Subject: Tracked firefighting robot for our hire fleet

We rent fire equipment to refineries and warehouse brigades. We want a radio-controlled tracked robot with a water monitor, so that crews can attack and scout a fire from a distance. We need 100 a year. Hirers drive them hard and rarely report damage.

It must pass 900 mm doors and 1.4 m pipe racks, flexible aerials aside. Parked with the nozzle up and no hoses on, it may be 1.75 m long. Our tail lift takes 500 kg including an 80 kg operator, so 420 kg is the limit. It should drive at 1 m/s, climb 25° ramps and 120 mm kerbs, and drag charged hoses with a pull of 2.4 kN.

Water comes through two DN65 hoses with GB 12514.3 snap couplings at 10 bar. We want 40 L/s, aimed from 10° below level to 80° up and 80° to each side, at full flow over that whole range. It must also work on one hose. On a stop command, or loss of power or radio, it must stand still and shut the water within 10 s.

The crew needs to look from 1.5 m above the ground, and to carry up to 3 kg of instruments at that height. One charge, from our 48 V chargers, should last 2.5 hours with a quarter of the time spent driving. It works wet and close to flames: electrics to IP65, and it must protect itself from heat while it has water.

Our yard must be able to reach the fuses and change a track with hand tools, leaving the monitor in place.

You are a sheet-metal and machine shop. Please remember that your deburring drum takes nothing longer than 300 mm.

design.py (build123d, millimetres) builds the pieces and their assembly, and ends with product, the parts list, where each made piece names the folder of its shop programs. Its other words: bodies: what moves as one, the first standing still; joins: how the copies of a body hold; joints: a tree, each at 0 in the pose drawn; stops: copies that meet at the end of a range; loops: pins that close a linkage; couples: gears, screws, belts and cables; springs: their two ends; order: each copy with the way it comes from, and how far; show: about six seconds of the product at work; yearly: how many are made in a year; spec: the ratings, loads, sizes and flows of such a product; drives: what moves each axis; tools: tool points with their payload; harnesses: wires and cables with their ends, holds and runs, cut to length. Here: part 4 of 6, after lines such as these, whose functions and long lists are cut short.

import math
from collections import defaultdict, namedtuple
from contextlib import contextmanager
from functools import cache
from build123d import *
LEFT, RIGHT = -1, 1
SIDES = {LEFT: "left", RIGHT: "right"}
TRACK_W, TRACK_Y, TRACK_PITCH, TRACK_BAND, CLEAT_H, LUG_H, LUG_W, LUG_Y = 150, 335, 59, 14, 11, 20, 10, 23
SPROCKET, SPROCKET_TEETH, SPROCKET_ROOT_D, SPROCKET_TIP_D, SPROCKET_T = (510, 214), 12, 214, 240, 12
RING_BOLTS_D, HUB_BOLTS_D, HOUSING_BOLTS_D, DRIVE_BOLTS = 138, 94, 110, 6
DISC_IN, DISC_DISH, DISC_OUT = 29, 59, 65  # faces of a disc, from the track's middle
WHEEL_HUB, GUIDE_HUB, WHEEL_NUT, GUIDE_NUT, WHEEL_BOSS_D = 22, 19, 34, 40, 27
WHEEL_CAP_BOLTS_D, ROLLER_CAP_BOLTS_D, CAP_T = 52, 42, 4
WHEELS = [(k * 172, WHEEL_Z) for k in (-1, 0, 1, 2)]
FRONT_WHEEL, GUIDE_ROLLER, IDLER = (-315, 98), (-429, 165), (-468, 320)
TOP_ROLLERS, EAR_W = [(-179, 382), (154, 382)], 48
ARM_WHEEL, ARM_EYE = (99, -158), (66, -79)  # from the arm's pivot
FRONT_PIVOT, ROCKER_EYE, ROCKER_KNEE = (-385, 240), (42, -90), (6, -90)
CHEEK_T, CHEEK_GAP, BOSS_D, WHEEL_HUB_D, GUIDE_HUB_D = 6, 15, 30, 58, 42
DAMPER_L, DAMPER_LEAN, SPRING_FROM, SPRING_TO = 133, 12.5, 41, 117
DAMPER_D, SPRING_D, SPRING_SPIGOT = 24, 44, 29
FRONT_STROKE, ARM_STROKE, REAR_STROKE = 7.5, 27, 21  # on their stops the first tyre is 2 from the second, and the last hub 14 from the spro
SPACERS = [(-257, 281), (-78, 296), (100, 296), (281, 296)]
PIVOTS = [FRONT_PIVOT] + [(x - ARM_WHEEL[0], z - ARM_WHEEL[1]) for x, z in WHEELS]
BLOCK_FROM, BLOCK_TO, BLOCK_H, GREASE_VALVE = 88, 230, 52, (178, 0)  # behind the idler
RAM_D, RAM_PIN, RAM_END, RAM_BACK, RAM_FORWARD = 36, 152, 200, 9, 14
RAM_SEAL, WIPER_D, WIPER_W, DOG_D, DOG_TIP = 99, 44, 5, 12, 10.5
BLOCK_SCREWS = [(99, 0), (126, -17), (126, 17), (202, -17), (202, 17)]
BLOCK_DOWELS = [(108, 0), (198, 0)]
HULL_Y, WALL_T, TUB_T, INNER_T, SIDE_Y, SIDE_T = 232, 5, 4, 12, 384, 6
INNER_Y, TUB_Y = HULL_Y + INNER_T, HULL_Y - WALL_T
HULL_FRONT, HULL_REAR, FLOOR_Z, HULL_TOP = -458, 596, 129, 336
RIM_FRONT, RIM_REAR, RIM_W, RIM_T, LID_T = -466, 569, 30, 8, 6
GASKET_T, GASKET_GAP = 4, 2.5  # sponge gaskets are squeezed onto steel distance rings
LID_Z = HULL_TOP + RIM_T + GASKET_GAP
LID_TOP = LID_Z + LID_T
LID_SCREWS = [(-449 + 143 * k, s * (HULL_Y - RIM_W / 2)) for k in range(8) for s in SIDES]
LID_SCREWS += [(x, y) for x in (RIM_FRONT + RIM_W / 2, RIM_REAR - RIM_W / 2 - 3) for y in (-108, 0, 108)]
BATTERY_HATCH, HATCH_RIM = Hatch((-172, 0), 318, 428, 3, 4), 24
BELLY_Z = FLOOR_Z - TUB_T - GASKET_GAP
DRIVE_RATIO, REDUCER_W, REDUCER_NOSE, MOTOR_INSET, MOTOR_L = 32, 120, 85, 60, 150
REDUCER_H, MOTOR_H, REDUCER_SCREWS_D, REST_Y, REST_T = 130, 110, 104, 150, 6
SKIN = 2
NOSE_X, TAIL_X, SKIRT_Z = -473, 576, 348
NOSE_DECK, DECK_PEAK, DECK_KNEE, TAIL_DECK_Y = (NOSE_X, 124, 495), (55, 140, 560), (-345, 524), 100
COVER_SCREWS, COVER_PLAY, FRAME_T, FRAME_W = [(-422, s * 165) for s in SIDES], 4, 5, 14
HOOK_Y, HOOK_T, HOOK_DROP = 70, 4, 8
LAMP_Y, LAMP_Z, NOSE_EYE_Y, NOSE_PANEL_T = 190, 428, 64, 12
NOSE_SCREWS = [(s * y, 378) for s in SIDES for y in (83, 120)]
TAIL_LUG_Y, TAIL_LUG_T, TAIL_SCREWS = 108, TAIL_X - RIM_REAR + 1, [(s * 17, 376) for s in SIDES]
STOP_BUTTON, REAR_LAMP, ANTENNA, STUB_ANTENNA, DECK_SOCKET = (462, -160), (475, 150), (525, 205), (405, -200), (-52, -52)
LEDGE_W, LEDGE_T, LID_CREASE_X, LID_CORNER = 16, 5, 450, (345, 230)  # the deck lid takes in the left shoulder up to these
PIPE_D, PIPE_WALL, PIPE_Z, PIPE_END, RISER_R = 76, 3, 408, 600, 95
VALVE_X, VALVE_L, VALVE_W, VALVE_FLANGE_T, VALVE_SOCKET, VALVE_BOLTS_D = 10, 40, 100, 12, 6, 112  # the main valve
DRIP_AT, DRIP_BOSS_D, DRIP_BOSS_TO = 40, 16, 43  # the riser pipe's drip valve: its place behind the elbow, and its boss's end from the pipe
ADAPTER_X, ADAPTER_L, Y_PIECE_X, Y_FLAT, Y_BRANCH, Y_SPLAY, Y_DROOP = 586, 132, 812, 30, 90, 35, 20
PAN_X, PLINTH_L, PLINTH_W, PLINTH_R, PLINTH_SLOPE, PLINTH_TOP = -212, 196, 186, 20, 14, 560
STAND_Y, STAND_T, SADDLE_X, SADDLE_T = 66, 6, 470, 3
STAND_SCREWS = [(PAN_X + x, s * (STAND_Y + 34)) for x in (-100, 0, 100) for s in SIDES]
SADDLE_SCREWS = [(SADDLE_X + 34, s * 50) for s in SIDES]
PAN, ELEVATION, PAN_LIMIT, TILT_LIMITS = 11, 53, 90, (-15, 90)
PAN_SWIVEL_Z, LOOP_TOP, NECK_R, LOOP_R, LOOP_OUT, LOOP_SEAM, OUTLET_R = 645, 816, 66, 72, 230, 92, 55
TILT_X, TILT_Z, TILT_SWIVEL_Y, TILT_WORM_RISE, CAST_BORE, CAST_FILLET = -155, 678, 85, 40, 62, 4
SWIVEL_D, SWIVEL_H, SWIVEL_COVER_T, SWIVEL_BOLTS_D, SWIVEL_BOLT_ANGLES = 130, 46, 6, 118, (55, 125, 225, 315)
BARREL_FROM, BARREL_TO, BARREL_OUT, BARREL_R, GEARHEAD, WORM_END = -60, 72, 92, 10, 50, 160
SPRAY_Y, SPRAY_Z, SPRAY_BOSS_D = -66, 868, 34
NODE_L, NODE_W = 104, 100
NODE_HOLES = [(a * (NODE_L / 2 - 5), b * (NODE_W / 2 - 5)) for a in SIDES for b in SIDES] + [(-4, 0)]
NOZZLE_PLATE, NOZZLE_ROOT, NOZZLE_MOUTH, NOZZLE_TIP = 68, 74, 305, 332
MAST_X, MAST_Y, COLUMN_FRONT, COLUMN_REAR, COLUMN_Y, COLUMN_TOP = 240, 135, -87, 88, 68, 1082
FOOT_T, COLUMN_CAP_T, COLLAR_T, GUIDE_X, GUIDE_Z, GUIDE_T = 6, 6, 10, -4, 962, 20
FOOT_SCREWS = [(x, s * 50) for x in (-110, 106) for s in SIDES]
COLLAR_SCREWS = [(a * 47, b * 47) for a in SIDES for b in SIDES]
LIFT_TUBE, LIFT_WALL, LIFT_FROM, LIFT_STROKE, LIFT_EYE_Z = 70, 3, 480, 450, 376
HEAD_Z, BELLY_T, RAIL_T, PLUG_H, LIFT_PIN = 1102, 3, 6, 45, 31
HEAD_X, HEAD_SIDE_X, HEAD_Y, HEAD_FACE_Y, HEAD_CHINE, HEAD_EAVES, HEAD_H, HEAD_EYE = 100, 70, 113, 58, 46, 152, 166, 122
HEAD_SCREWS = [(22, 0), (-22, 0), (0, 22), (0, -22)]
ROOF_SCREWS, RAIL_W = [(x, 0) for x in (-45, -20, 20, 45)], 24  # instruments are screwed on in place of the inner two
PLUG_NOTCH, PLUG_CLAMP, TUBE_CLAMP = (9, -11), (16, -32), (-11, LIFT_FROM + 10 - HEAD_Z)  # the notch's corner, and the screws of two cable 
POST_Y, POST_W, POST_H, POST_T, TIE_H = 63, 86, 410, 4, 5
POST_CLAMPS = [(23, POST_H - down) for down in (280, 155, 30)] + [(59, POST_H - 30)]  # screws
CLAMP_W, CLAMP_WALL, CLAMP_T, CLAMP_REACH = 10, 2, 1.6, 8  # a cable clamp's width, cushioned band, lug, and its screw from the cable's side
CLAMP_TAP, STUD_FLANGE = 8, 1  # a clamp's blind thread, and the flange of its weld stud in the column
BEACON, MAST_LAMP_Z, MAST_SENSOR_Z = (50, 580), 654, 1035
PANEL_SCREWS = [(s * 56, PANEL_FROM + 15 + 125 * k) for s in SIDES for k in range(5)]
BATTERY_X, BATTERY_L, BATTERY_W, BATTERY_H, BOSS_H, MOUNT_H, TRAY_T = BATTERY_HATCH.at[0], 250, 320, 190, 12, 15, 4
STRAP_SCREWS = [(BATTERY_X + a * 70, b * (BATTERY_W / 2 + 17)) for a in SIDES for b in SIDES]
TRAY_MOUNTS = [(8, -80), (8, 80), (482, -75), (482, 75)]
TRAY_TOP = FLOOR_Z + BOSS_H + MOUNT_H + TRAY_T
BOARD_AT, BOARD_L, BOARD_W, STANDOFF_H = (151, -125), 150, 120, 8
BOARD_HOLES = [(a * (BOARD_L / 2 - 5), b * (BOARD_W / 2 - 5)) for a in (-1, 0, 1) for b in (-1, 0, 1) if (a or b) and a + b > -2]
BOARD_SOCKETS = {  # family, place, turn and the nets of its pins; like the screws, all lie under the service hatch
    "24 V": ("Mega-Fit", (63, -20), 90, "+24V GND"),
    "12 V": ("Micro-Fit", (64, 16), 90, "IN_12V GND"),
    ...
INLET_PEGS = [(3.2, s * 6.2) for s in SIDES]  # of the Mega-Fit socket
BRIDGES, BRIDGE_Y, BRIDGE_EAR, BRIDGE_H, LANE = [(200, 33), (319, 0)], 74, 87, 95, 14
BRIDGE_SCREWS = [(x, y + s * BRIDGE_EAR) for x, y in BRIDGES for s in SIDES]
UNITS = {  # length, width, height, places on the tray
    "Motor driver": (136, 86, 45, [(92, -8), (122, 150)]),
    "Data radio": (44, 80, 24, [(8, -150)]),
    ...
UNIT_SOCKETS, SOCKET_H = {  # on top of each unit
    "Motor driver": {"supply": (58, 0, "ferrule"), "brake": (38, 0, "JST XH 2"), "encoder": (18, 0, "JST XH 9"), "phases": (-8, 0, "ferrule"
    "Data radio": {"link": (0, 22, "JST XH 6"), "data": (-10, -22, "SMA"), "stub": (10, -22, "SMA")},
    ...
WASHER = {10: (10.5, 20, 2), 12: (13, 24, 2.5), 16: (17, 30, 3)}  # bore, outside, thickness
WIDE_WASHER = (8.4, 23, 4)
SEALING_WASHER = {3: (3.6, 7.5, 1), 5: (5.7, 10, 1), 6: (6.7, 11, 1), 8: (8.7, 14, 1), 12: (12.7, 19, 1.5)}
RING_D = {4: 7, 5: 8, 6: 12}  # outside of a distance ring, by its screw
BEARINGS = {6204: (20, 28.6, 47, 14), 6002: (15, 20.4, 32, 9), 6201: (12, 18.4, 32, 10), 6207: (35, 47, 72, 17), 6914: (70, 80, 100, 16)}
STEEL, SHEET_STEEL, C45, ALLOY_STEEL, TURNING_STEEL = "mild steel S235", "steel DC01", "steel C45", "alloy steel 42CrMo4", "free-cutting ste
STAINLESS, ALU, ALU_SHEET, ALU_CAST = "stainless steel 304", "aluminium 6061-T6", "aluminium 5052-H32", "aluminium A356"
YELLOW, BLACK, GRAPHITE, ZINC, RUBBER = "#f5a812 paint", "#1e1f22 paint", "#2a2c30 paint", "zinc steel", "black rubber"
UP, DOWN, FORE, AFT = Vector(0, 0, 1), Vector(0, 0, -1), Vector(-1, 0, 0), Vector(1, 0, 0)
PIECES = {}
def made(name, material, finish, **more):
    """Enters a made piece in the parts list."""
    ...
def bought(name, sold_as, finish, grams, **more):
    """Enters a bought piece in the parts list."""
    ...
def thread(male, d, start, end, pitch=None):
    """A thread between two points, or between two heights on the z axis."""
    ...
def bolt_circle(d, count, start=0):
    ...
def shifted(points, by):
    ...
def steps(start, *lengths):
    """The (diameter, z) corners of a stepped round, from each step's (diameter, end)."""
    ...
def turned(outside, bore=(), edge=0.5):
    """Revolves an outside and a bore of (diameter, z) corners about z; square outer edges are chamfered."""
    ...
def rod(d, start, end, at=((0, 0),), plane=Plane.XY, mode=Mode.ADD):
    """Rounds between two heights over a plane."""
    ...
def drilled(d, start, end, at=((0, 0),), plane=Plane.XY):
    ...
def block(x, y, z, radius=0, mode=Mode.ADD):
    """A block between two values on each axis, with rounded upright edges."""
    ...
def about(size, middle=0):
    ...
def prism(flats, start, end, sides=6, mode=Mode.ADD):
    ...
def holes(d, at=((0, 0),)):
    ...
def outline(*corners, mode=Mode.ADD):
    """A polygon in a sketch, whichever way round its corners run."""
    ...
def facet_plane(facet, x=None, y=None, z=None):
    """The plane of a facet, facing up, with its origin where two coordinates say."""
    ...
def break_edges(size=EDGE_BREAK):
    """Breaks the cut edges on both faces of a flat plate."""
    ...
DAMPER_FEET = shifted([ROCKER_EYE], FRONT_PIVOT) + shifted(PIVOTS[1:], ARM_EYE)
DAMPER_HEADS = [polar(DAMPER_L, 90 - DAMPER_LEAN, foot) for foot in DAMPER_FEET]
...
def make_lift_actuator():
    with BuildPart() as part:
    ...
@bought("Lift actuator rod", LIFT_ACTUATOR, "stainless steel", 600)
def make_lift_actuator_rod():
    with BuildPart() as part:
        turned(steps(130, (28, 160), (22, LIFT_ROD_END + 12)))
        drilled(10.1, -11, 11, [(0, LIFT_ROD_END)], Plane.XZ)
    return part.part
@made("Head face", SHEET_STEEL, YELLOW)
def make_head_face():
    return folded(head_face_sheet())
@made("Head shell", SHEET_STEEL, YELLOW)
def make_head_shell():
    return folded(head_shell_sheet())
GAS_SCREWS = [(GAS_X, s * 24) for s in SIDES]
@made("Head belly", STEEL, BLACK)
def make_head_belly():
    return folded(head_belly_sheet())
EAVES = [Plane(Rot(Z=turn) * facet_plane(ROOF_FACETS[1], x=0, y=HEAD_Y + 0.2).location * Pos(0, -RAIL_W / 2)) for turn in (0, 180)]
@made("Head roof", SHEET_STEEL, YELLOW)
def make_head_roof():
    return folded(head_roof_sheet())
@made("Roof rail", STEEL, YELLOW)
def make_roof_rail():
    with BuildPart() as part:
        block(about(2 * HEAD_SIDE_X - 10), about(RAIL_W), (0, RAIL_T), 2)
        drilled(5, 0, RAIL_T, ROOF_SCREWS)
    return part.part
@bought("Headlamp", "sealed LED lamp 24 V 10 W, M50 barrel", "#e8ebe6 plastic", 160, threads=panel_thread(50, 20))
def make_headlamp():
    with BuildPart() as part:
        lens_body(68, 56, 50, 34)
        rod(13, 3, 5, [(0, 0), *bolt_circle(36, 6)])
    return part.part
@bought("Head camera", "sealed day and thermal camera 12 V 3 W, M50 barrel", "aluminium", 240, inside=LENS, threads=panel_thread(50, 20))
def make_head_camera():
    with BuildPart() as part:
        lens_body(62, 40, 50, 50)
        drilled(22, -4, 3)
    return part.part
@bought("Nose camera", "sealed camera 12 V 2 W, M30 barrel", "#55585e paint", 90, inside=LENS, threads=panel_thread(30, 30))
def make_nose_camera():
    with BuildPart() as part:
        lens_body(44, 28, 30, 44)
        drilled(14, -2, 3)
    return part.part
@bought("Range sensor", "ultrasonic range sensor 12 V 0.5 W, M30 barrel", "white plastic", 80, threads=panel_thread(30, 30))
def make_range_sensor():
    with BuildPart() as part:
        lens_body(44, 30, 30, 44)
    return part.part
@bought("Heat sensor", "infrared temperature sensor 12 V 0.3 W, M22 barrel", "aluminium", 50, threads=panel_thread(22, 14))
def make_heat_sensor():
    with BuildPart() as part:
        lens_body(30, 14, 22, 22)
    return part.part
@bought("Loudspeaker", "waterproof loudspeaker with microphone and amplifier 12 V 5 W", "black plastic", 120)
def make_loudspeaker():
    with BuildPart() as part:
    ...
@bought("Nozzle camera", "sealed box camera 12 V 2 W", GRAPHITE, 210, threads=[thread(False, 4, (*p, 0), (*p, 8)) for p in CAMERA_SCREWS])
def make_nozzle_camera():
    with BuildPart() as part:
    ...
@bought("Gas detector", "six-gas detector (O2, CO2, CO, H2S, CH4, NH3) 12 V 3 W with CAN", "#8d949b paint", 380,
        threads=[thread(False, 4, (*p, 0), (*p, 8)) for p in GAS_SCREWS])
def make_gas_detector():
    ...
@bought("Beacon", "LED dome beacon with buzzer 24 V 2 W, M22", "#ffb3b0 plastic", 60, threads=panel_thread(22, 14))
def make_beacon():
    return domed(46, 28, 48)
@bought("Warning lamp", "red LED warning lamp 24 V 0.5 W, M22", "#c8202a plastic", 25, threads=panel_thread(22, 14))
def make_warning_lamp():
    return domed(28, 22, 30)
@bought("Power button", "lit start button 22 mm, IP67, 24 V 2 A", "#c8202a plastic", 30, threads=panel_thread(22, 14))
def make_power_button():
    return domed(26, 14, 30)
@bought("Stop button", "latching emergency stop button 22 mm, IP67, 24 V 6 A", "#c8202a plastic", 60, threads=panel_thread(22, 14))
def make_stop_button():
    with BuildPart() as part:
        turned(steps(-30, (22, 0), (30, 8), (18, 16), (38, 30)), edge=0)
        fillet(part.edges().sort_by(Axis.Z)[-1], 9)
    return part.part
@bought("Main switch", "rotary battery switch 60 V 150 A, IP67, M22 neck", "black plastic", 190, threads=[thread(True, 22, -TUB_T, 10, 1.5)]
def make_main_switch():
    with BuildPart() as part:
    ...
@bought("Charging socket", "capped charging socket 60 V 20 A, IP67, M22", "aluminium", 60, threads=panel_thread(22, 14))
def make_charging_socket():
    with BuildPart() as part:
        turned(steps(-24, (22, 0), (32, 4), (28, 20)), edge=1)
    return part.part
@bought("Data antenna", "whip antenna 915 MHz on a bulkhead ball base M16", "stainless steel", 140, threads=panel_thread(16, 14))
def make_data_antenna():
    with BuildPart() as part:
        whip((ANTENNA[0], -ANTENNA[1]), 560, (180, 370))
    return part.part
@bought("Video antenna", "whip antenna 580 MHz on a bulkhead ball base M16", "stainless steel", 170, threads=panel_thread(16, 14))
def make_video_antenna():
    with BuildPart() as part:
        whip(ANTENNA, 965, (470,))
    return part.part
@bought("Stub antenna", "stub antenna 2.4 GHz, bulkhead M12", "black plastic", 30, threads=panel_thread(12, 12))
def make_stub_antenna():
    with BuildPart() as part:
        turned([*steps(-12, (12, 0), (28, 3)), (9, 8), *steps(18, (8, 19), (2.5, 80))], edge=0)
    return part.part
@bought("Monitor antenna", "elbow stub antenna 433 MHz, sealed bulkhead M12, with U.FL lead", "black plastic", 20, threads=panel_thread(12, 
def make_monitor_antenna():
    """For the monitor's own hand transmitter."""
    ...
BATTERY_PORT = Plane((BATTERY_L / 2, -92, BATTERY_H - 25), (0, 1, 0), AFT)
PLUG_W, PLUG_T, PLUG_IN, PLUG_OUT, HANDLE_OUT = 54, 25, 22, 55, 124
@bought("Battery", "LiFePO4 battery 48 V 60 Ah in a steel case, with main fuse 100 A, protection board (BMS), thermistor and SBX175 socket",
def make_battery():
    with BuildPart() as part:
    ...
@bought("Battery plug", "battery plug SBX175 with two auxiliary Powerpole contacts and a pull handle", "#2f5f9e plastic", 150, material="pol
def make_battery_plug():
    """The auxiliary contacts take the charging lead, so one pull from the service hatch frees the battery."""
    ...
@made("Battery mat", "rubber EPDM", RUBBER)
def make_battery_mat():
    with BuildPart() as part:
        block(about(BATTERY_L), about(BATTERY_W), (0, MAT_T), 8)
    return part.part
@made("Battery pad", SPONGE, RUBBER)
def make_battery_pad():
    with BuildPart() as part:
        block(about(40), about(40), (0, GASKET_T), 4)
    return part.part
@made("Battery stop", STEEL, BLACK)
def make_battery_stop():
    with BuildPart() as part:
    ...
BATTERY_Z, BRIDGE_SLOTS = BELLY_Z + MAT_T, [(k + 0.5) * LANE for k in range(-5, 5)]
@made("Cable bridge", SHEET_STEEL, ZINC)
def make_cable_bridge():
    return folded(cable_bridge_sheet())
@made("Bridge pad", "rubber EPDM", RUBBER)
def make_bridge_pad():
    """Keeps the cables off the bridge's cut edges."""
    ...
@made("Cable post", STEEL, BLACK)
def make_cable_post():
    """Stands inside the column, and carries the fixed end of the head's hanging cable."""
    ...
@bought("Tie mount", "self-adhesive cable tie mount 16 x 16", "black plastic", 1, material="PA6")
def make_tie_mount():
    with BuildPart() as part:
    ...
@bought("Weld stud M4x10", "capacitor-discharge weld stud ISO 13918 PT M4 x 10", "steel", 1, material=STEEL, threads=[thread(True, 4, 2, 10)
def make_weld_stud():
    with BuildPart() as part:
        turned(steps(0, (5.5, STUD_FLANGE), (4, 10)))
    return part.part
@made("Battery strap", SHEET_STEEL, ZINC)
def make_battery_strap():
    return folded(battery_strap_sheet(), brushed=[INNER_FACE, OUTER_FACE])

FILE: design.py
def unit_ears(name):
    return [(s * (UNITS[name][0] / 2 + 6), 0) for s in SIDES]

@made("Electronics tray", ALU_SHEET, "aluminium")
def make_electronics_tray():
    half = [(-28, 196), (227, 196), (227, 102), (500, 102)]
    with BuildPart() as part:
        with BuildSketch() as plan:
            outline(*half, *((x, -y) for x, y in half[::-1]))
            fillet(plan.vertices(), 8)
            holes(6.6, TRAY_MOUNTS)
            holes(4, [p for name in UNITS for at in UNITS[name][3] for p in shifted(unit_ears(name), at)] + BRIDGE_SCREWS)
            holes(3, shifted(BOARD_HOLES, BOARD_AT))
        extrude(amount=TRAY_T)
        break_edges()
    return part.part


@bought("Tray mount", "rubber bobbin mount 20 x 15, M6 male and female", RUBBER, 18, threads=[thread(True, 6, 0, -10), thread(False, 6, MOUNT_H, MOUNT_H - 8)])
def make_tray_mount():
    with BuildPart() as part:
        turned(steps(-10, (6, 0), (20, MOUNT_H)))
        drilled(6, MOUNT_H - 8, MOUNT_H)
    return part.part


@bought("Board standoff", "hexagon standoff M3 x 8, male and female, brass", "brass", 2, material="brass C360",
        threads=[thread(True, 3, 0, -4), thread(False, 3, STANDOFF_H, STANDOFF_H - 6)])
def make_board_standoff():
    with BuildPart() as part:
        rod(3, -4, 0)
        prism(5.5, 0, STANDOFF_H)
        drilled(3, STANDOFF_H - 6, STANDOFF_H)
    return part.part


def tray_unit(name, fins=0):
    """A cased unit with two screw ears, sockets on top, and cooling fins along its sides."""
    length, width, height, _ = UNITS[name]
    with BuildPart() as part:
        block(about(length), about(width), (0, height), 3)
        block(about(length + 22), about(14), (0, 3), 3)
        drilled(4.5, 0, 3, unit_ears(name))
        for socket, (x, y, _) in UNIT_SOCKETS[name].items():
            block(about(12, x), about(26 if socket in ("supply", "encoder", "phases", "link") else 12, y), (height, height + SOCKET_H), 1)
        for k in range(fins):
            for s in SIDES:
                block(about(length), about(10, s * width / 2), (5 + 6 * k, 8 + 6 * k), mode=Mode.SUBTRACT)
    return part.part


@bought("Motor driver", "brushless servo driver 48 V 40 A (80 A peak) with CAN, precharge and brake output", "#26282c paint", 800)
def make_motor_driver():
    return tray_unit("Motor driver", 6)


@bought("Data radio", "data radio 902-928 MHz with voice output and a 2.4 GHz service link, 12 V 3 W, with antenna sockets", "aluminium", 130)
def make_data_radio():
    return tray_unit("Data radio", 3)


@bought("Video radio", "four-channel video and audio transmitter 12 V 10 W with antenna sockets", "aluminium", 160)
def make_video_radio():
    return tray_unit("Video radio", 3)


@bought("Converter 24 V", "DC-DC converter 48 V to 24 V 400 W, current-limited", "aluminium", 420)
def make_converter_24_v():
    return tray_unit("Converter 24 V", 5)


@bought("Converter 12 V", "DC-DC converter 48 V to 12 V 96 W, current-limited", "aluminium", 280)
def make_converter_12_v():
    return tray_unit("Converter 12 V", 4)


@bought("Drive fuses", "two slow fuses 40 A 80 V in a covered block with one inlet", "black plastic", 130)
def make_drive_fuses():
    return tray_unit("Drive fuses")


@bought("Auxiliary fuse", "fuse 15 A 80 V in a covered holder with two outlets", "black plastic", 50)
def make_auxiliary_fuse():
    return tray_unit("Auxiliary fuse")


@bought("Minus bar", "covered distribution block 160 A, five ways", "#2f5f9e plastic", 130)
def make_minus_bar():
    return tray_unit("Minus bar")


@bought("Contactor", "sealed DC contactor 150 A, coil 9 to 36 V with economiser, 4 W", "black plastic", 400)
def make_contactor():
    return tray_unit("Contactor")


def bare_board(length, width, screws):
    block(about(length), about(width), (0, 1.6), 3)
    drilled(3.2, 0, 1.6, screws)


@made("Controller board", "FR4", "green")
def make_controller_board():
    with BuildPart() as part:
        bare_board(BOARD_L, BOARD_W, BOARD_HOLES)
        drilled(3, 0, 1.6, shifted(INLET_PEGS, BOARD_SOCKETS["24 V"][1]))
    return part.part


@made("Monitor board", "FR4", "green")
def make_monitor_board():
    with BuildPart() as part:
        bare_board(NODE_L, NODE_W, NODE_HOLES)
    return part.part


# ---------------------------------------------------------------- Assembly: places, bodies, joins and order

PLACES, BODIES, STEPS = defaultdict(list), defaultdict(list, hull=[]), [[]]
JOINS, JOINTS, LOOPS, COUPLES, SPRINGS, STOPS, DRIVES = ([] for _ in range(7))
ROLL = Vector(0, -1, 0)


def axis_of(place, way=UP):
    return (place * Pos(way)).position - place.position


def new_copy(name, place, body="hull"):
    PLACES[name].append(place)
    BODIES[body].append(f"{name}-{len(PLACES[name])}")
    return BODIES[body][-1]


def step(copies, way=UP, travel=60, **how):
    """The next step of the order; way is where the copies come from, or a list of moves from their place outward."""
    moves = {"path": way} if isinstance(way, list) else {"from": way, "travel": travel}
    STEPS[-1].append({"put": copies, **({} if "in_place" in how else moves), **how})
    return copies


def fit(name, place, way=1, travel=60, body="hull", **how):
    """Puts one copy; a way of 1 or -1 lies along its own z."""
    return step([new_copy(name, place, body)], axis_of(place) * way if isinstance(way, int) else way, travel, **how)[0]


def fit_all(name, places, travel=40, body="hull", way=None):
    return step([new_copy(name, place, body) for place in places], way or axis_of(places[0]), travel)


@contextmanager
def group(name, way=UP, travel=100):
    """What is put inside is built aside, and then fitted as one."""
    STEPS.append([])
    yield
    built = STEPS.pop()
    STEPS[-1].append({"group": name, "steps": built})
    step([f"@{name}"], way, travel)


def join(kind, first, *others):
    JOINS.extend([first, other, kind] for other in others)
    return first


def joint(name, kind, on, place, axis, **more):
    """A joint that moves the body of the same name."""
    JOINTS.append({"name": name, "type": kind, "on": on, "moves": name, "at": place.position, "axis": axis, **more})


def pattern(place, points, z=0):
    return [place * Pos(x, y, z) for x, y in points]


def flipped(places):
    return [place * FLIP for place in places]

def standard(name, sold_as, **more):
    PIECES[name] = {"bought": sold_as, **more}
    return name


def cap_screws(d, length, places, body="hull", travel=None, way=None):
    return fit_all(standard(f"Cap screw M{d}x{length}, thread lock", f"ISO4762 M{d}x{length}", finish="stainless steel"), places, travel or length + 1, body, way)


def button_screws(d, length, places, body="hull", way=None):
    return fit_all(standard(f"Button screw M{d}x{length}, thread lock", f"ISO7380 M{d}x{length}", finish="stainless steel"), places, length + 1, body, way)


def set_screw(d, length, place, body="hull"):
    return fit(standard(f"Set screw M{d}x{length}, thread lock", f"ISO4026 M{d}x{length}", finish="stainless steel"), place, 1, length + 5, body)


def lock_nut(d, place, body="hull", way=1):
    return fit(standard(f"Lock nut M{d}", f"ISO10511 M{d}"), place, way, 2 * d, body)


def washers(d, places, body="hull"):
    return fit_all(standard(f"Washer M{d}", f"ISO7089 M{d}"), places, 60, body)


def sealed(d, places, body="hull"):
    """Lays a sealing washer at each place, and gives the places on top of them."""
    fit_all(standard(f"Sealing washer M{d}", f"bonded sealing washer M{d}", material=STAINLESS, finish="stainless steel"), places, 60, body)
    return [place * Pos(Z=SEALING_WASHER[d][2]) for place in places]


def distance_rings(d, length, places, body="hull", way=None):
    name = standard(f"Distance ring {d}x{length}", f"spacer ring for M{d}, {RING_D[d]} x {length}, stainless", material=STAINLESS, finish="stainless steel")
    return fit_all(name, places, 60, body, way)


def gasket(name, face, d, screws, body="hull"):
    """A sponge gasket on a face, with a distance ring at each screw."""
    fit(name, face * Pos(Z=(GASKET_GAP - GASKET_T) / 2), 1, 80, body)
    distance_rings(d, GASKET_GAP, pattern(face, screws), body)


def o_ring(bore, place, body="hull", rubber="EPDM"):
    return fit(standard(f"O-ring {bore}x2.5", f"ORING {bore}x2.5", material=f"rubber {rubber}"), place, -1, 20, body)


def circlip(d, place, body="hull"):
    name = standard(f"Circlip {d}", f"circlip DIN 471 for a shaft of {d}", material="stainless spring steel 301", finish="stainless steel", flexible=True)
    return fit(name, place, 1, 30, body)


def parallel_key(width, height, length, place, body):
    name = standard(f"Parallel key {width}x{height}x{length}", f"parallel key DIN 6885 A {width} x {height} x {length}", material=C45, finish="steel")
    return fit(name, place, axis_of(place, AFT), 20, body)


def bearing(number, place, inner_body, outer_body, way=1, travel=50):
    """Fits both rings of a sealed ball bearing; gives the inner and the outer one."""
    listed = number not in (6207, 6914)
    sold_as, more = (f"BEARING {number}", {}) if listed else (f"sealed ball bearing {number}-2RS", {"material": "bearing steel 100Cr6", "finish": "steel"})
    rings = [new_copy(standard(f"Bearing {number} {ring} ring", sold_as, **more), place, body) for ring, body in (("inner", inner_body), ("outer", outer_body))]
    return step(rings, axis_of(place) * way, travel)


def seat(rings, shaft, housing):
    """Presses a bearing on its shaft, and lightly into its housing."""
    for ring, seated in zip(rings, (shaft, housing)):
        join("press", ring, seated)


def panel_nut(d, place, body="hull", travel=25, way=1):
    name = standard(f"Panel nut M{d}", f"panel nut M{d} x 1.5, nickel-plated brass", material="brass C360", finish="nickel", threads=[thread(False, d, 0, 4, 1.5)])
    return fit(name, place, way, travel, body)


def panel_part(name, d, place, wall, body="hull", depth=30, way=1):
    """A unit that goes through a panel from outside, with its nut behind."""
    unit = fit(name, place, 1, depth + 10, body)
    panel_nut(d, place * Pos(Z=-wall) * FLIP, body, depth, way)
    return unit


def tie_mounts(on, *names, way=1):
    """Sticks on the mounts whose names begin so."""
    for name in (name for name in MOUNTS if name.startswith(names)):
        TIES[name] = join("glue", fit("Tie mount", MOUNTS[name], way, 30), on)


def cable_clamp(name, body="hull", way=1):
    """Gives the place on top of its lug."""
    place, d = CLAMPS[name]
    sold_as = f"cable clamp (P-clip) DIN 3016 for {d} mm, M4, stainless with silicone cushion"
    TIES[name] = fit(standard(f"Cable clamp {d}", sold_as, material=STAINLESS, finish="stainless steel", grams=round(2 + d / 2)), place, way, 30, body)
    return place * Pos(Z=CLAMP_T)


def screwed_clamp(name, body="hull", length=8):
    button_screws(4, length, [cable_clamp(name, body)], body)


def gland(harness):
    d = CABLE_D[harness]
    return standard(f"Cable gland for {d} mm", f"cable gland M16 x 1.5, IP68, for {d} mm" + ", with reducing seal insert" * (d < 4),
                    material="brass C360", finish="nickel", grams=22, threads=[thread(True, 16, 0, -8, 1.5)])


def bulkhead(harness):
    pins = LID_SOCKETS[harness][1]
    if harness == "trunk":
        name, kind, d, grams = "M17", f"M17 {pins}-pin, all contacts 1 mm and 14 A", TRUNK_THREAD, 45
    else:
        name, kind, d, grams = f"{pins}-pin", f"M12 {pins}-pin", 16, 24
    return standard(f"Bulkhead socket {name}", f"bulkhead socket {kind}, IP68, potted on its lead, M{d} x 1.5",
                    material="brass C360", finish="nickel", grams=grams, threads=[thread(True, d, 0, -8, 1.5)])


def outward(side, at, y=TRACK_Y):
    """A frame on one side of the chassis whose z points away from the hull."""
    return Plane((at[0], side * y, at[1]), AFT, (0, side, 0)).location


def upright(y, thickness, at=(0, 0)):
    """The place of a plate drawn in (x, z), with its middle at y."""
    return Pos(at[0], y + thickness / 2, at[1]) * Plane.XZ.location


def across(x):
    return Plane.YZ.offset(x).location


FLIP, ORIGIN = Rot(180, 0, 0), Location()
CABLE_D = {"nose": 7.5, "trunk": 7.5, "tail": 5, "data": 5, "stub": 3, "video": 5, "head": 5.2, "lift": 5.5, "column": 6, "pressure": 4, "main valve": 5,
           "nozzle": 6, "valve": 4, "tilt": 6, "pan": 6, "guard": 18, "thin guard": 13, "pair": 4}
MAST, HEAD = Pos(MAST_X, MAST_Y), Pos(MAST_X, MAST_Y, HEAD_Z)
TURRET = Pos(PAN_X, 0) * Rot(Z=PAN)
AIM_RANGES = {"pan": [s * PAN_LIMIT - PAN for s in SIDES], "tilt": [end - ELEVATION for end in TILT_LIMITS]}
JET = FORE.rotate(Axis.Y, ELEVATION)
NOZZLE = TURRET * Plane((TILT_X, 0, TILT_Z), UP.rotate(Axis.Y, ELEVATION), JET).location
PAN_SWIVEL = TURRET * Pos(Z=PAN_SWIVEL_Z)
TILT_SWIVEL = TURRET * upright(-TILT_SWIVEL_Y, 0, (TILT_X, TILT_Z)) * Rot(Z=TILT_WORM_RISE - 90)
BOX, VALVE = TURRET * BOX_FRAME, TURRET * Pos(0, SPRAY_Y, SPRAY_Z) * Rot(Z=80)
DECK_OUTLET = facet_plane(DECK_FACETS[0], *DECK_SOCKET).offset(SKIN).location


def mount(at, along, up=UP):
    return Plane(at, along, up).location


# Tie mounts; the cable runs along x
MOUNTS = {f"{name} {k + 1}": mount((x, s * TUB_Y, z), AFT, ROLL * s) for name, s, z in (("data", LEFT, 305), ("stub", LEFT, 285), ("video", RIGHT, 305))
          for k, x in enumerate((80, 205, 330))}
MOUNTS |= {f"nose {k + 1}": mount((*at, LID_TOP), way)
           for k, (at, way) in enumerate((((-150, -170), FORE), ((-290, -150), FORE), ((-385, -100), -ROLL), ((-385, -35), -ROLL), ((-385, 30), -ROLL)))}
MOUNTS |= {f"tail {k + 1}": mount((452, y, LID_TOP), -ROLL) for k, y in enumerate((-40, 80))}
MOUNTS |= {f"lid tail {k + 1}": mount((x, -26, LID_Z), AFT, DOWN) for k, x in enumerate((270, 380))}
MOUNTS |= {f"lid {name}": mount((x, y, LID_Z), -ROLL, DOWN) for name, x, y in (("pressure", 50, 10), ("head", 140, 40), ("lift", 180, -26), ("column", 225, 5))}

# Screwed cable clamps, and the diameter that each holds, in the column and on the monitor
CLAMPS = {f"post {k + 1}": (MAST * mount((x, POST_Y, LID_TOP + z), UP if x < POST_W / 2 else DOWN, ROLL), CABLE_D["head"]) for k, (x, z) in enumerate(POST_CLAMPS)}
CLAMPS |= {f"column {k + 1}": (MAST * mount((63, STUD_FLANGE - COLUMN_Y, z), UP, -ROLL), CABLE_D["pair" if k else "column"]) for k, z in enumerate((480, 630, 770, 910))}
CLAMPS |= {"column lamp": (MAST * mount((-42, STUD_FLANGE - COLUMN_Y, 575), DOWN, -ROLL), CABLE_D["pair"]),
           "tube": (HEAD * mount((LIFT_TUBE / 2 - LIFT_WALL, *TUBE_CLAMP), DOWN, FORE), CABLE_D["head"]),
           "lift plug": (HEAD * mount((PLUG_CLAMP[0], PLUG_NOTCH[1], PLUG_CLAMP[1]), DOWN, ROLL), CABLE_D["head"]),
           "plinth": (Pos(PAN_X, 0) * Rot(Z=PLINTH_CLAMP[1]) * mount((PLINTH_CLAMP[0], 0, PLINTH_TOP), ROLL), CABLE_D["guard"]),
           "under barrel": (PAN_SWIVEL * mount((*UNDER_BARREL_CLAMP, 0), -ROLL, DOWN), CABLE_D["guard"]),
           "behind barrel": (PAN_SWIVEL * mount((BARREL_OUT, *BEHIND_BARREL_CLAMP), ROLL, AFT), CABLE_D["thin guard"]),
           "bracket": (NOZZLE * mount((*BRACKET_CLAMP, NOZZLE_PLATE), FORE, DOWN), CABLE_D["thin guard"])}


def shoulder(at):
    return on_shoulder(*at).offset(SKIN).location


def weld_hull():
    tub, rear, inside = fit("Hull tub", ORIGIN), across(HULL_REAR + TUB_T), [FORE * 100, UP * 200]
    for boss in fit_all("Floor boss", pattern(ORIGIN, TRAY_MOUNTS, FLOOR_Z), 250):
        join("weld", boss, tub)
    join("weld", tub, fit("Floor frame", Pos(Z=FLOOR_Z), 1, 250))
    join("weld", tub, *fit_all("Motor rest", [upright(s * REST_Y, REST_T, (SPROCKET[0], FLOOR_Z)) for s in SIDES], 250, way=UP))
    join("weld", tub, *fit_all("Tow boss", flipped(pattern(across(HULL_REAR), TOW_EYES)), way=inside))
    walls = [join("weld", fit("Hull wall", upright(s * (HULL_Y - WALL_T / 2), WALL_T), ROLL * -s), tub) for s in SIDES]
    join("weld", fit("Hull rim", Pos(Z=HULL_TOP)), tub, *walls)
    for s, wall in zip(SIDES, walls):
        join("weld", fit("Inner plate", upright(s * (HULL_Y + INNER_T / 2), INNER_T), ROLL * -s), wall)
    tie_mounts(walls[0], "data", "stub", way=[ROLL * -60, UP * 100])
    tie_mounts(walls[1], "video", way=[ROLL * 60, UP * 100])
    fit_all("Tow eye", sealed(12, pattern(rear, TOW_EYES)))
    fit("Main switch", rear * Pos(REAR_FITTINGS["Main switch"]), inside)
    panel_nut(22, rear * Pos(REAR_FITTINGS["Main switch"]), travel=40)
    for name in ("Charging socket", "Power button"):
        panel_part(name, 22, rear * Pos(REAR_FITTINGS[name]), TUB_T, way=inside)
    for at in BREATHERS:
        panel_part("Breather", 16, rear * Pos(at), TUB_T, way=inside)


def fit_drive(side):
    drive, rotor, at, out = f"{SIDES[side]} drive", f"{SIDES[side]} rotor", outward(side, SPROCKET, HULL_Y), ROLL * -side
    motor = at * REDUCER_INPUT.location
    with group(f"{SIDES[side]} gear motor", [out * -35, UP * 12, FORE * 50, UP * 250]):
        gears = step([new_copy("Reducer case", at), new_copy("Reducer input", motor, rotor), new_copy("Reducer output", at, drive)])[1:]
        by = step([new_copy("Drive motor stator", motor), new_copy("Drive motor rotor", motor, rotor)], FORE)
        cap_screws(8, 25, pattern(motor, MOTOR_SCREWS, 12))
        step([new_copy("Drive brake", motor * Pos(Z=MOTOR_L)), new_copy("Brake disc", motor * Pos(Z=MOTOR_L), rotor)], FORE)
        cap_screws(5, 50, pattern(motor, BRAKE_SCREWS, MOTOR_L + 40))
    button_screws(6, 16, pattern(at, REDUCER_SCREWS))
    with group(f"{SIDES[side]} output", out, 160):
        housing = fit("Bearing housing", at)
        join("press", fit("Shaft seal", at * Pos(Z=DRIVE_SEAL), -1, 90), housing)
        with group(f"{SIDES[side]} shaft", -out, 140):
            shaft = fit("Drive shaft", at, body=drive)
            for z, way in zip(DRIVE_BEARINGS, SIDES):
                seat(bearing(6207, at * Pos(Z=z), drive, "hull", way, 100), shaft, housing)
        for floor, z, length in DRIVE_KEYS:
            parallel_key(10, 8, length, at * Pos(floor, 0, z), drive)
        o_ring(124, at * Pos(Z=0.95))
    cap_screws(8, 30, sealed(8, pattern(at, bolt_circle(HOUSING_BOLTS_D, DRIVE_BOLTS), 12)))
    face = SPROCKET_OUT + CARRIER_T
    with group(f"{SIDES[side]} sprocket", out):
        fit("Sprocket hub", at, body=drive)
        fit("Sprocket carrier", at * Pos(Z=SPROCKET_OUT), body=drive)
        cap_screws(10, 20, pattern(at, bolt_circle(HUB_BOLTS_D, DRIVE_BOLTS, 30), face), drive)
        sprocket = fit("Sprocket", at * Pos(Z=SPROCKET_IN), -1, body=drive)
        cap_screws(8, 20, pattern(at, bolt_circle(RING_BOLTS_D, DRIVE_BOLTS), face), drive)
    fit("Shaft end plate", at * Pos(Z=face), body=drive)
    cap_screws(12, 30, [at * Pos(Z=face + END_PLATE_T)], drive)
    joint(drive, "hinge", "hull", at, ROLL)
    joint(rotor, "hinge", "hull", motor, FORE)
    COUPLES.append({"follows": rotor, "drive": drive, "ratio": side * DRIVE_RATIO, "between": gears, "unit": True})
    DRIVES.append({"joint": drive, "by": by, "rated": 143, "peak": 286, "speed": 560, "brake": True})
    return sprocket


def fit_cap(at, body, small):
    name, bolts, d, length = ("Roller cap", ROLLER_CAP_BOLTS_D, 4, 10) if small else ("Wheel cap", WHEEL_CAP_BOLTS_D, 5, 12)
    fit(name, at * Pos(Z=DISC_DISH), body=body)
    button_screws(d, length, pattern(at, bolt_circle(bolts, 4, 45), DISC_DISH + CAP_T), body)


def fit_disc(at, body, disc, rubber):
    """Gives the copy that lies on the track."""
    if not rubber:
        return fit(disc, at, body=body)
    with group(f"{disc.lower()} {len(PLACES[disc]) + 1}", axis_of(at), 60):
        rim = fit(disc, at, body=body)
        return join("overmould", fit(rubber, at, body=body, in_place="poured"), rim)


def fit_axle(at, hub, carrier, body, disc, rubber=None):
    """A live axle that runs in a hub, with the inner one of its two discs."""
    size, number, half = ("Wheel", 6204, WHEEL_HUB) if rubber else ("Guide", 6002, GUIDE_HUB)
    floor = Pos(Z=half - BEARINGS[number][3])
    join("press", bearing(number, at * FLIP * floor, body, carrier)[1], hub)
    fit(f"{size} spacer", at, body=body)
    join("press", bearing(number, at * floor, body, carrier)[1], hub)
    fit_disc(at * FLIP, body, disc, rubber)
    fit(f"{size} axle", at, -1, 130, body)
    joint(body, "hinge", carrier, at, ROLL)
    return at, body, disc, rubber


def close_wheel(at, body, disc, rubber):
    """The outer disc with its nut and cap, while an offset ring spanner holds the axle's head; gives the body and the copy that lies on the track."""
    nut, d = (WHEEL_NUT, 16) if rubber else (GUIDE_NUT, 12)
    tread = fit_disc(at, body, disc, rubber)
    washers(d, [at * Pos(Z=nut)], body)
    lock_nut(d, at * Pos(Z=nut + WASHER[d][2]), body)
    fit_cap(at, body, not rubber)
    return body, tread


def fit_arm(side, k):
    """A swing arm with its wheel and spring damper, slid onto its two studs; the rocker's two wheels stay open for the track."""
    arm, wheel, damper, piston = (f"{SIDES[side]} {name} {k + 1}" for name in ("arm", "wheel", "damper", "damper rod"))
    pivot, foot, out = outward(side, PIVOTS[k]), outward(side, DAMPER_FEET[k]), ROLL * -side
    strut = Pos(foot.position) * Rot(0, DAMPER_LEAN, 0)
    axles = [("Wheel hub", outward(side, ([FRONT_WHEEL] + WHEELS)[k]), wheel, "Road wheel", "Wheel tyre")]
    axles += [] if k else [("Guide hub", outward(side, GUIDE_ROLLER), f"{SIDES[side]} guide roller", "Guide roller")]
    ends = {0: (FRONT_STROKE, "Front damper", "Front spring"), len(WHEELS): (REAR_STROKE, "Rear damper", "Rear spring")}
    stroke, damper_name, spring_name = ends.get(k, (ARM_STROKE, "Damper", "Suspension spring"))
    swing = arm_swing(ARM_EYE if k else ROCKER_EYE, stroke)
    with group(arm, out, 160):
        boss = fit("Pivot boss", pivot, body=arm)
        cheeks = [upright(side * (TRACK_Y + s * (CHEEK_GAP + CHEEK_T) / 2), CHEEK_T, PIVOTS[k]) for s in SIDES]
        inner = fit("Arm cheek" if k else "Rocker cheek", cheeks[0], -out, body=arm)
        hubs = [fit(name, at, body=arm) for name, at, *_ in axles]
        for cheek in (inner, fit("Arm cheek" if k else "Rocker cheek", cheeks[1], out, body=arm)):
            join("weld", cheek, boss, *hubs)
        for place in (pivot * Pos(Z=BOSS_FROM) * FLIP, pivot * Pos(Z=BOSS_TO)):
            join("press", fit("Pivot bush", place, body=arm), boss)
        with group(damper, axis_of(strut)):
            parts = step([new_copy(f"{damper_name} body", strut, damper), new_copy(f"{damper_name} rod", strut, piston)])
            spring = fit(spring_name, strut * Pos(Z=SPRING_FROM), -1, 140)
            fit("Spring collar", strut, -1, body=damper)
            nut = standard(f"Collar nut M{DAMPER_D}", f"thin lock nut M{DAMPER_D} x 1.5, stainless", material=STAINLESS, finish="stainless steel",
                           threads=[thread(False, DAMPER_D, 0, 4, 1.5)])
            fit(nut, strut * Pos(Z=SPRING_FROM - 10), -1, body=damper)
        cap_screws(8, 40, [foot * Pos(Z=CHEEK_GAP / 2 + CHEEK_T)], arm)
        lock_nut(8, foot * FLIP * Pos(Z=CHEEK_GAP / 2 + CHEEK_T), arm)
        wheels = [fit_axle(at, hub, arm, *rest) for hub, (_, at, *rest) in zip(hubs, axles)]
        fitted = close_wheel(*wheels[0]) if k else wheels
    joint(arm, "hinge", "hull", pivot, ROLL, range=[0, swing])
    joint(damper, "hinge", arm, foot, ROLL)
    joint(piston, "slide", damper, strut * Pos(Z=DAMPER_BODY_TOP), -axis_of(strut), range=[0, stroke])
    LOOPS.append({"between": [piston, "hull"], "at": outward(side, DAMPER_HEADS[k]).position, "axis": ROLL})
    SPRINGS.append({"copy": spring, "from": [damper, (strut * Pos(Z=SPRING_FROM)).position], "to": [piston, (strut * Pos(Z=SPRING_TO)).position]})
    STOPS.append({"joint": arm, "at": swing, "between": parts})
    return fitted


def fit_idler(side):
    at, out = outward(side, IDLER), ROLL * -side
    for dowel in fit_all(standard("Dowel 10x24", "ISO2338 10x24"), pattern(at, BLOCK_DOWELS, STUD_FOOT - 11)):
        join("press", dowel, f"Inner plate-{1 + (side == RIGHT)}")
    with group(f"{SIDES[side]} tensioner", out, 160):
        cylinder, ram = fit("Tension block", at), at * across(0) * Rot(Z=90)
        o_ring(RAM_D, ram * Pos(Z=RAM_SEAL), rubber="NBR")
        join("press", fit("Ram wiper", ram * Pos(Z=BLOCK_FROM), -1), cylinder)
        with group(f"{SIDES[side]} idler", FORE, 140):
            hub = fit("Wheel hub", at)
            join("weld", fit("Idler ram", ram), hub)
            wheel = fit_axle(at, hub, "hull", f"{SIDES[side]} idler", "Idler wheel", "Idler tyre")
        fit("Guide screw", at * Pos(RAM_PIN, 0, DOG_TIP))
        fit("Grease valve", at * Pos(*GREASE_VALVE, STUD_END))
    return wheel


def fit_top_roller(side, k):
    at, body = outward(side, TOP_ROLLERS[k]), f"{SIDES[side]} top roller {k + 1}"
    with group(body, ROLL * -side, 160):
        roller = fit("Top roller", at, body=body)
        for place in (at * FLIP, at):
            join("press", bearing(6002, place * Pos(Z=ROLLER_BEARING), "hull", body)[1], roller)
    circlip(15, at * Pos(Z=ROLLER_BEARING + 9.25))
    fit_cap(at, body, True)
    joint(body, "hinge", "hull", at, ROLL)
    return body, roller


def fit_running_gear(side, sprocket):
    for name, points in (("Pivot stud", PIVOTS), ("Damper stud", DAMPER_HEADS), ("Spacer stud", SPACERS), ("Roller stud", TOP_ROLLERS)):
        washers(12, [outward(side, p, INNER_Y) for p in points])
        fit_all(name, [outward(side, p) for p in points])
    open_wheels, *treads = [fit_arm(side, k) for k in range(len(PIVOTS))]
    open_wheels.append(fit_idler(side))
    treads += [fit_top_roller(side, k) for k in range(len(TOP_ROLLERS))]
    fit_all("Damper sleeve", [outward(side, p) for p in DAMPER_HEADS], 70)
    fit("Side plate", upright(side * (SIDE_Y + SIDE_T / 2), SIDE_T), ROLL * -side)
    washers(10, [outward(side, p, SIDE_Y + SIDE_T) for p in PIVOTS + SPACERS])
    cap_screws(10, 25, [outward(side, p, SIDE_Y + SIDE_T + WASHER[10][2]) for p in PIVOTS + SPACERS])
    cap_screws(8, 20, [outward(side, p, SIDE_Y + SIDE_T) for p in DAMPER_HEADS + shifted(BLOCK_SCREWS, IDLER)])
    # The endless track goes on while the idler is let back and the three front wheels lack their outer discs. Its front still hangs outside them
    # when it is hooked over the sprocket and the other wheels; then it is pushed onto their inner discs with 10 of slack, and no lug has to pass these.
    track = fit("Track", upright(side * TRACK_Y, 0), in_place="wound")
    treads += [close_wheel(*wheel) for wheel in open_wheels]
    COUPLES.extend({"follows": body, "drive": f"{SIDES[side]} drive", "between": [tread, sprocket], "belt": track} for body, tread in treads)


def fit_board(name, place, screws, body="hull"):
    fit_all("Board standoff", pattern(place, screws), 60, body)
    fit(name, place * Pos(Z=STANDOFF_H), body=body)
    cap_screws(3, 6, pattern(place, screws, STANDOFF_H + 1.6), body)


def fit_battery():
    screws, pad_z = hatch_screws(BATTERY_HATCH), BATTERY_Z + BATTERY_H + (GASKET_GAP - GASKET_T) / 2
    with group("battery", DOWN, 340):
        hatch = fit("Battery hatch", Pos(Z=BELLY_Z - TUB_T))
        join("weld", hatch, *fit_all("Floor boss", pattern(ORIGIN, STRAP_SCREWS, BELLY_Z)))
        join("weld", hatch, *fit_all("Battery stop", [Pos(BATTERY_X, 0, BELLY_Z) * Rot(Z=turn) * across(BATTERY_L / 2 + 1) for turn in (0, 180)], way=UP))
        gasket("Battery gasket", Pos(Z=BELLY_Z), 6, screws)
        join("glue", fit("Battery mat", Pos(BATTERY_X, 0, BELLY_Z)), hatch)
        fit("Battery", Pos(BATTERY_X, 0, BATTERY_Z))
        for k, x in enumerate((x for x, y in STRAP_SCREWS if y > 0), 1):
            with group(f"strap {k}", UP, 220):
                strap = fit("Battery strap", Pos(x, 0, BELLY_Z + BOSS_H))
                join("glue", strap, *fit_all("Battery pad", [Pos(x, s * (BATTERY_W / 2 - 25), pad_z) for s in SIDES], 200, way=DOWN))
        cap_screws(6, 12, pattern(ORIGIN, STRAP_SCREWS, BELLY_Z + BOSS_H + SKIN))
    button_screws(6, 20, sealed(6, flipped(pattern(ORIGIN, screws, BELLY_Z - TUB_T))))


BATTERY_PLUG = Pos(BATTERY_X, 0, BATTERY_Z) * BATTERY_PORT.location


def fit_electrics():
    fit_all("Tray mount", pattern(ORIGIN, TRAY_MOUNTS, FLOOR_Z + BOSS_H), 260)
    with group("tray", UP, 260):
        fit("Electronics tray", Pos(Z=TRAY_TOP - TRAY_T))
        for name, (*_, places) in UNITS.items():
            fit_all(name, pattern(ORIGIN, places, TRAY_TOP))
        button_screws(4, 8, pattern(ORIGIN, [p for name in UNITS for at in UNITS[name][3] for p in shifted(unit_ears(name), at)], TRAY_TOP + 3))
        for x, y in BRIDGES:
            join("glue", fit("Cable bridge", Pos(x, y, TRAY_TOP)), fit("Bridge pad", Pos(x, y, TRAY_TOP + BRIDGE_H + SKIN)))
        button_screws(4, 8, pattern(ORIGIN, BRIDGE_SCREWS, TRAY_TOP + SKIN))
        fit_board("Controller board", Pos(*BOARD_AT, TRAY_TOP), BOARD_HOLES)
    cap_screws(6, 10, pattern(ORIGIN, TRAY_MOUNTS, TRAY_TOP), travel=200)
    join("snap", fit("Battery plug", BATTERY_PLUG, [AFT * (PLUG_IN + 2), UP * 100]), "Battery-1")


def close_hull():
    gasket("Lid gasket", Pos(Z=LID_Z - GASKET_GAP), 6, LID_SCREWS)
    with group("lid"):
        lid = fit("Hull lid", Pos(Z=LID_Z))
        join("weld", lid, *[fit("Lift lug", upright(MAST_Y + s * 13, 6, (MAST_X, LID_TOP)), UP) for s in SIDES])
        join("weld", lid, *fit_all("Hatch boss", pattern(ORIGIN, SERVICE_SCREWS, LID_TOP), way=DOWN))
        join("weld", lid, *fit_all("Tail lug", [across(TAIL_X - TAIL_LUG_T) * Pos(s * TAIL_LUG_Y, 0) for s in SIDES]))
        join("weld", lid, *fit_all("Lid boss", pattern(ORIGIN, LID_BOSSES, LID_TOP), way=DOWN))
        join("weld", fit("Cable post", upright(MAST_Y + POST_Y + POST_T / 2, POST_T, (MAST_X, LID_TOP)), UP), lid)
        for k in range(len(POST_CLAMPS)):
            screwed_clamp(f"post {k + 1}", length=6)
        tie_mounts(lid, "nose", "tail", "lid")
        for harness, at in LID_GLANDS.items():
            GLANDS["lid", harness] = fit(gland(harness), Pos(*at, LID_TOP))
        for harness, (at, _) in LID_SOCKETS.items():
            GLANDS["lid", harness] = fit(bulkhead(harness), Pos(*at, LID_TOP))
    cap_screws(6, 16, sealed(6, pattern(ORIGIN, LID_SCREWS, LID_TOP)))


MAIN_VALVE_AT = Pos(Z=PIPE_Z) * across(VALVE_X)


def fit_pipework():
    inlet, outlet = (place * Pos(Z=VALVE_L / 2) for place in (MAIN_VALVE_AT, MAIN_VALVE_AT * FLIP))
    with group("pipework"):
        tube = fit("Riser pipe", Pos(Z=PIPE_Z) * across(PAN_X + RISER_R))
        elbow = fit("Riser elbow", Pos(PAN_X + RISER_R, 0, PIPE_Z), FORE)
        join("weld", tube, elbow, fit("Valve flange", outlet, -1))
        drip = Pos(Z=PIPE_Z) * across(PAN_X + RISER_R + DRIP_AT) * Plane.XZ.location
        join("weld", fit("Drip boss", drip), tube)
        fit("Drain valve", drip * Pos(Z=DRIP_BOSS_TO))
        flange = fit("Riser flange", Pos(PAN_X, 0, PIPE_Z + RISER_R))
        join("weld", flange, elbow, *[fit("Riser leg", Pos(PAN_X, s * STAND_Y, LID_TOP) * Rot(Z=90 - 90 * s), ROLL * -s) for s in SIDES])
        fit("Pressure transmitter", Pos(PAN_X, 0, PIPE_Z + RISER_R) * GAUGE_PORT.location)
        by = step([new_copy("Main valve", MAIN_VALVE_AT), new_copy("Main valve disc", MAIN_VALVE_AT, "main valve")], AFT)
        with group("water main", AFT):
            tube = fit("Main pipe", Pos(Z=PIPE_Z) * across(PIPE_BREAK[1]))
            join("weld", tube, fit("Valve flange", inlet, -1), fit("Inlet adapter", Pos(Z=PIPE_Z) * across(ADAPTER_X)), fit("Pipe saddle", Pos(SADDLE_X, 0, LID_TOP), -1))
        for place in pattern(inlet, VALVE_BOLTS, VALVE_FLANGE_T):
            cap_screws(8, 80, [place], way=[AFT * 95, ROLL * math.copysign(200, -place.position.Y)])
        for place in pattern(outlet, VALVE_BOLTS, VALVE_FLANGE_T):
            lock_nut(8, place)
    joint("main valve", "hinge", "hull", MAIN_VALVE_AT, ROLL, range=[0, 90])
    DRIVES.append({"joint": "main valve", "by": by, "rated": 40, "peak": 40, "speed": 18})
    cap_screws(8, 16, pattern(ORIGIN, STAND_SCREWS, LID_TOP + STAND_T) + pattern(ORIGIN, SADDLE_SCREWS, LID_TOP + SADDLE_T), travel=200)


COLUMN_FITTINGS = {"Beacon": MAST * outward(LEFT, BEACON, COLUMN_Y + SKIN), "Warning lamp": MAST * across(COLUMN_FRONT - SKIN) * Pos(0, MAST_LAMP_Z) * FLIP}


def fit_mast():
    foot = MAST * Pos(Z=LIFT_EYE_Z)
    by = step([new_copy("Lift actuator", foot), new_copy("Lift actuator rod", foot, "lift")])
    cap_screws(8, 45, [foot * outward(LEFT, (0, 0), 16)], way=[ROLL * 56, UP * 150])
    lock_nut(8, foot * outward(RIGHT, (0, 0), 16))
    with group("lift tube", UP, 650):
        tube = fit("Lift tube", HEAD, body="lift")
        seat_of_nut = cable_clamp("tube", "lift", [DOWN * 40])
        button_screws(4, 12, [seat_of_nut * Pos(Z=-CLAMP_T - LIFT_WALL) * FLIP], "lift")
        lock_nut(4, seat_of_nut, "lift", [FORE * 10, DOWN * 40])
    with group("lift plug"):
        plug = fit("Lift plug", HEAD, body="lift")
        screwed_clamp("lift plug", "lift")
    pin = standard("Spring pin 10x70", "slotted spring pin ISO 8752 10 x 70", material="stainless spring steel 301", finish="stainless steel")
    join("press", fit(pin, HEAD * upright(0, LIFT_TUBE, (0, -LIFT_PIN)), 1, 80, "lift"), plug, tube)
    with group("column", UP, 780):
        walls = [fit("Column back", MAST), fit("Column front", MAST, FORE)]
        join("weld", *walls)
        for name, place in COLUMN_FITTINGS.items():
            nut = standard("Weld nut M22", "thin steel nut M22 x 1.5", material=STEEL, finish=YELLOW, threads=[thread(False, 22, 0, 4, 1.5)])
            join("weld", fit(nut, place * Pos(Z=-SKIN) * FLIP, [axis_of(place) * -10, DOWN * 750]), walls[1])
        join("weld", fit("Column foot", MAST * Pos(Z=LID_TOP), -1), *walls)
        join("weld", fit("Column cap", MAST * Pos(Z=COLUMN_TOP)), *walls)
        for name in (name for name in CLAMPS if name.startswith("column")):
            inside = [ROLL * -15, DOWN * 650]
            join("weld", fit("Weld stud M4x10", CLAMPS[name][0] * Pos(Z=-STUD_FLANGE), inside), walls[1])
            lock_nut(4, cable_clamp(name, way=inside), way=inside)
        fit("Lower guide", MAST * Pos(Z=GUIDE_Z), -1, 650)
        for s in SIDES:
            button_screws(6, 16, [MAST * outward(s, (GUIDE_X, GUIDE_Z), COLUMN_Y + SKIN)])
        fit("Upper guide", MAST * Pos(Z=COLUMN_TOP + COLUMN_CAP_T))
        distance_rings(5, COLLAR_T, pattern(MAST, COLLAR_SCREWS, COLUMN_TOP + COLUMN_CAP_T))
        button_screws(5, 16, pattern(MAST, COLLAR_SCREWS, COLUMN_TOP + COLUMN_CAP_T + COLLAR_T))
    cap_screws(8, 16, pattern(MAST, FOOT_SCREWS, COLUMN_Z))
    joint("lift", "slide", "hull", MAST * Pos(Z=GUIDE_Z), UP, range=[0, LIFT_STROKE])
    STOPS.extend({"joint": "lift", "at": end, "between": by} for end in (0, LIFT_STROKE))
    DRIVES.append({"joint": "lift", "by": by, "rated": 500, "peak": 690, "speed": 20, "brake": True})


def nose(y, z, proud=0):
    return across(NOSE_X - SKIN - proud) * Pos(y, z) * FLIP

def fit_nose():
    with group("nose", [DOWN * HOOK_DROP, FORE * 120]):
        plate = fit("Nose plate", across(NOSE_X - SKIN))
        join("weld", plate, *fit_all("Nose hook", [upright(s * HOOK_Y, HOOK_T, (NOSE_X, NOSE_DECK[2] - FRAME_W)) for s in SIDES], way=AFT))
        fit("Nose panel", across(NOSE_X - SKIN - NOSE_PANEL_T), FORE)
        button_screws(4, 8, pattern(across(NOSE_X), NOSE_PANEL_SCREWS))
        fit("Loudspeaker", across(NOSE_X) * Pos(0, LAMP_Z))
        button_screws(4, 10, pattern(across(NOSE_X), SPEAKER_SCREWS, 3))
        for s, name in zip(SIDES, ("Range sensor", "Nose camera")):
            panel_part("Headlamp", 50, nose(s * LAMP_Y, LAMP_Z), SKIN, depth=40)
            panel_part(name, 30, nose(s * NOSE_EYE_Y, LAMP_Z, NOSE_PANEL_T), SKIN + NOSE_PANEL_T, depth=40)
    button_screws(6, 12, [nose(*p) for p in NOSE_SCREWS])


def close_deck():
    with group("service hatch", UP, 230):
        hatch = fit("Service hatch", Pos(Z=LID_TOP + GASKET_GAP))
        join("glue", fit("Service gasket", Pos(Z=LID_TOP + (GASKET_GAP - GASKET_T) / 2), -1), hatch)
    cap_screws(6, 16, pattern(ORIGIN, SERVICE_SCREWS, LID_TOP + GASKET_GAP + LID_T), travel=230)
    fit("Deck lid", ORIGIN, [UP * 20, ROLL * 28 + AFT * 1.5, UP * 1000])
    button_screws(5, 8, pattern(REAR_DECK.location, FRONT_DECK_SCREWS + REAR_DECK_SCREWS, SKIN))
    button_screws(5, 8, [shoulder(at) for at in SHOULDER_SCREWS])


def fit_cover():
    with group("cover", [AFT * 3, UP * 780]):
        deck, under_deck = fit("Deck", ORIGIN), REAR_DECK.offset(-LEDGE_T).location
        front = join("weld", fit("Front ledge", under_deck, DOWN), deck)
        right = join("weld", fit("Right cover side", ORIGIN, -ROLL), front)
        rear = join("weld", fit("Deck ledge", under_deck, DOWN), right)
        sides = [join("weld", fit("Left cover side", ORIGIN, ROLL), rear), right]
        join("weld", fit("Shoulder ledge", LEFT_SHOULDER.offset(-LEDGE_T).location, DOWN, 200), sides[0])
        for s, side in zip(SIDES, sides):
            wing = join("weld", fit("Cover wing", facet_frame(WING_FACET, s).location, s), side)
            strip = join("weld", fit("Vent strip", facet_frame(STRIP_FACET, s).location, s), deck, wing)
            join("weld", fit("Cover gusset", facet_frame(GUSSET_FACET, s).location, UP), side, strip)
        frame = join("weld", fit("Nose frame", across(NOSE_X), FORE), deck, *sides)
        join("weld", frame, *fit_all("Cover foot", pattern(ORIGIN, COVER_SCREWS, LID_TOP), way=DOWN))
        join("weld", fit("Tail plate", across(TAIL_X)), rear, *sides)
        panel_part("Stop button", 22, shoulder(STOP_BUTTON), SKIN)
        panel_part("Warning lamp", 22, shoulder(REAR_LAMP), SKIN)
        panel_part("Stub antenna", 12, shoulder(STUB_ANTENNA), SKIN)
        for s, name in zip(SIDES, ("Data antenna", "Video antenna")):
            panel_part(name, 16, shoulder((ANTENNA[0], s * ANTENNA[1])), SKIN)
        GLANDS["deck", "trunk"] = panel_part(bulkhead("trunk"), TRUNK_THREAD, DECK_OUTLET, SKIN)
    for s in SIDES:
        button_screws(6, 12, pattern(across(TAIL_X + SKIN) * Pos(s * TAIL_LUG_Y, 0), TAIL_SCREWS))
    feet, by_the_nose = pattern(ORIGIN, COVER_SCREWS, LID_TOP + FRAME_T), [UP * 50, FORE * 100]
    fit_all(standard("Wide washer M8", "heavy clamping washer DIN 6340 M8, 23 x 4, stainless", material=STAINLESS, finish="stainless steel"), feet, way=by_the_nose)
    cap_screws(8, 20, [foot * Pos(Z=WIDE_WASHER[2]) for foot in feet], way=by_the_nose)
    fit_nose()
    for name, place in COLUMN_FITTINGS.items():
        fit(name, place)
    close_deck()
    back = MAST * across(COLUMN_REAR + SKIN)
    with group("column cover", AFT):
        fit("Column cover", back)
        panel_part("Heat sensor", 22, back * Pos(0, MAST_SENSOR_Z, SKIN), SKIN)
    button_screws(4, 8, pattern(back, PANEL_SCREWS, SKIN))


def fit_head():
    with group("head"):
        belly = fit("Head belly", HEAD, body="lift")
        shells = [join("weld", fit("Head shell", HEAD * Rot(Z=turn), 1, 180, "lift"), belly) for turn in (0, 180)]
        join("weld", *shells)
        for plane, shell, turn in zip(EAVES, shells, (0, 180)):
            join("weld", fit("Head face", HEAD * Rot(Z=turn), FORE.rotate(Axis.Z, turn), body="lift"), shell)
            join("weld", fit("Roof rail", HEAD * plane.offset(-RAIL_T).location, UP, body="lift"), shell)
        fit("Gas detector", HEAD * Pos(Z=BELLY_T), 1, 180, "lift")
        button_screws(4, 10, flipped(pattern(HEAD, GAS_SCREWS)), "lift")
    cap_screws(6, 12, pattern(HEAD, HEAD_SCREWS, BELLY_T), "lift")
    for turn in (180, 0):
        panel_part("Head camera", 50, HEAD * Rot(Z=turn) * across(HEAD_X + SKIN) * Pos(0, HEAD_EYE), SKIN, "lift", 50)
    fit("Head roof", HEAD, body="lift")
    for plane in EAVES:
        button_screws(5, 8, pattern(HEAD * plane.location, ROOF_SCREWS, SKIN), "lift")


def weld_stop_lugs(name, at, spindle_copy, body):
    beside, under = math.degrees(math.asin((STOP_LUG_W + RING_D[6]) / SWIVEL_BOLTS_D)), Pos(Z=-SWIVEL_COVER_T - STOP_H - 2)
    places = [at * Rot(Z=STOP_ANGLE + end + s * beside) * under for s, end in zip(SIDES, AIM_RANGES[name])]
    return [join("weld", fit("Stop lug", place, axis_of(place, AFT), 80, body), spindle_copy) for place in places]


def fit_on_flat(name, hub, body, travel=60):
    fit(name, hub, 1, travel, body)
    set_screw(5, 8, hub * across(13) * Pos(0, HANDWHEEL_SCREW), body)
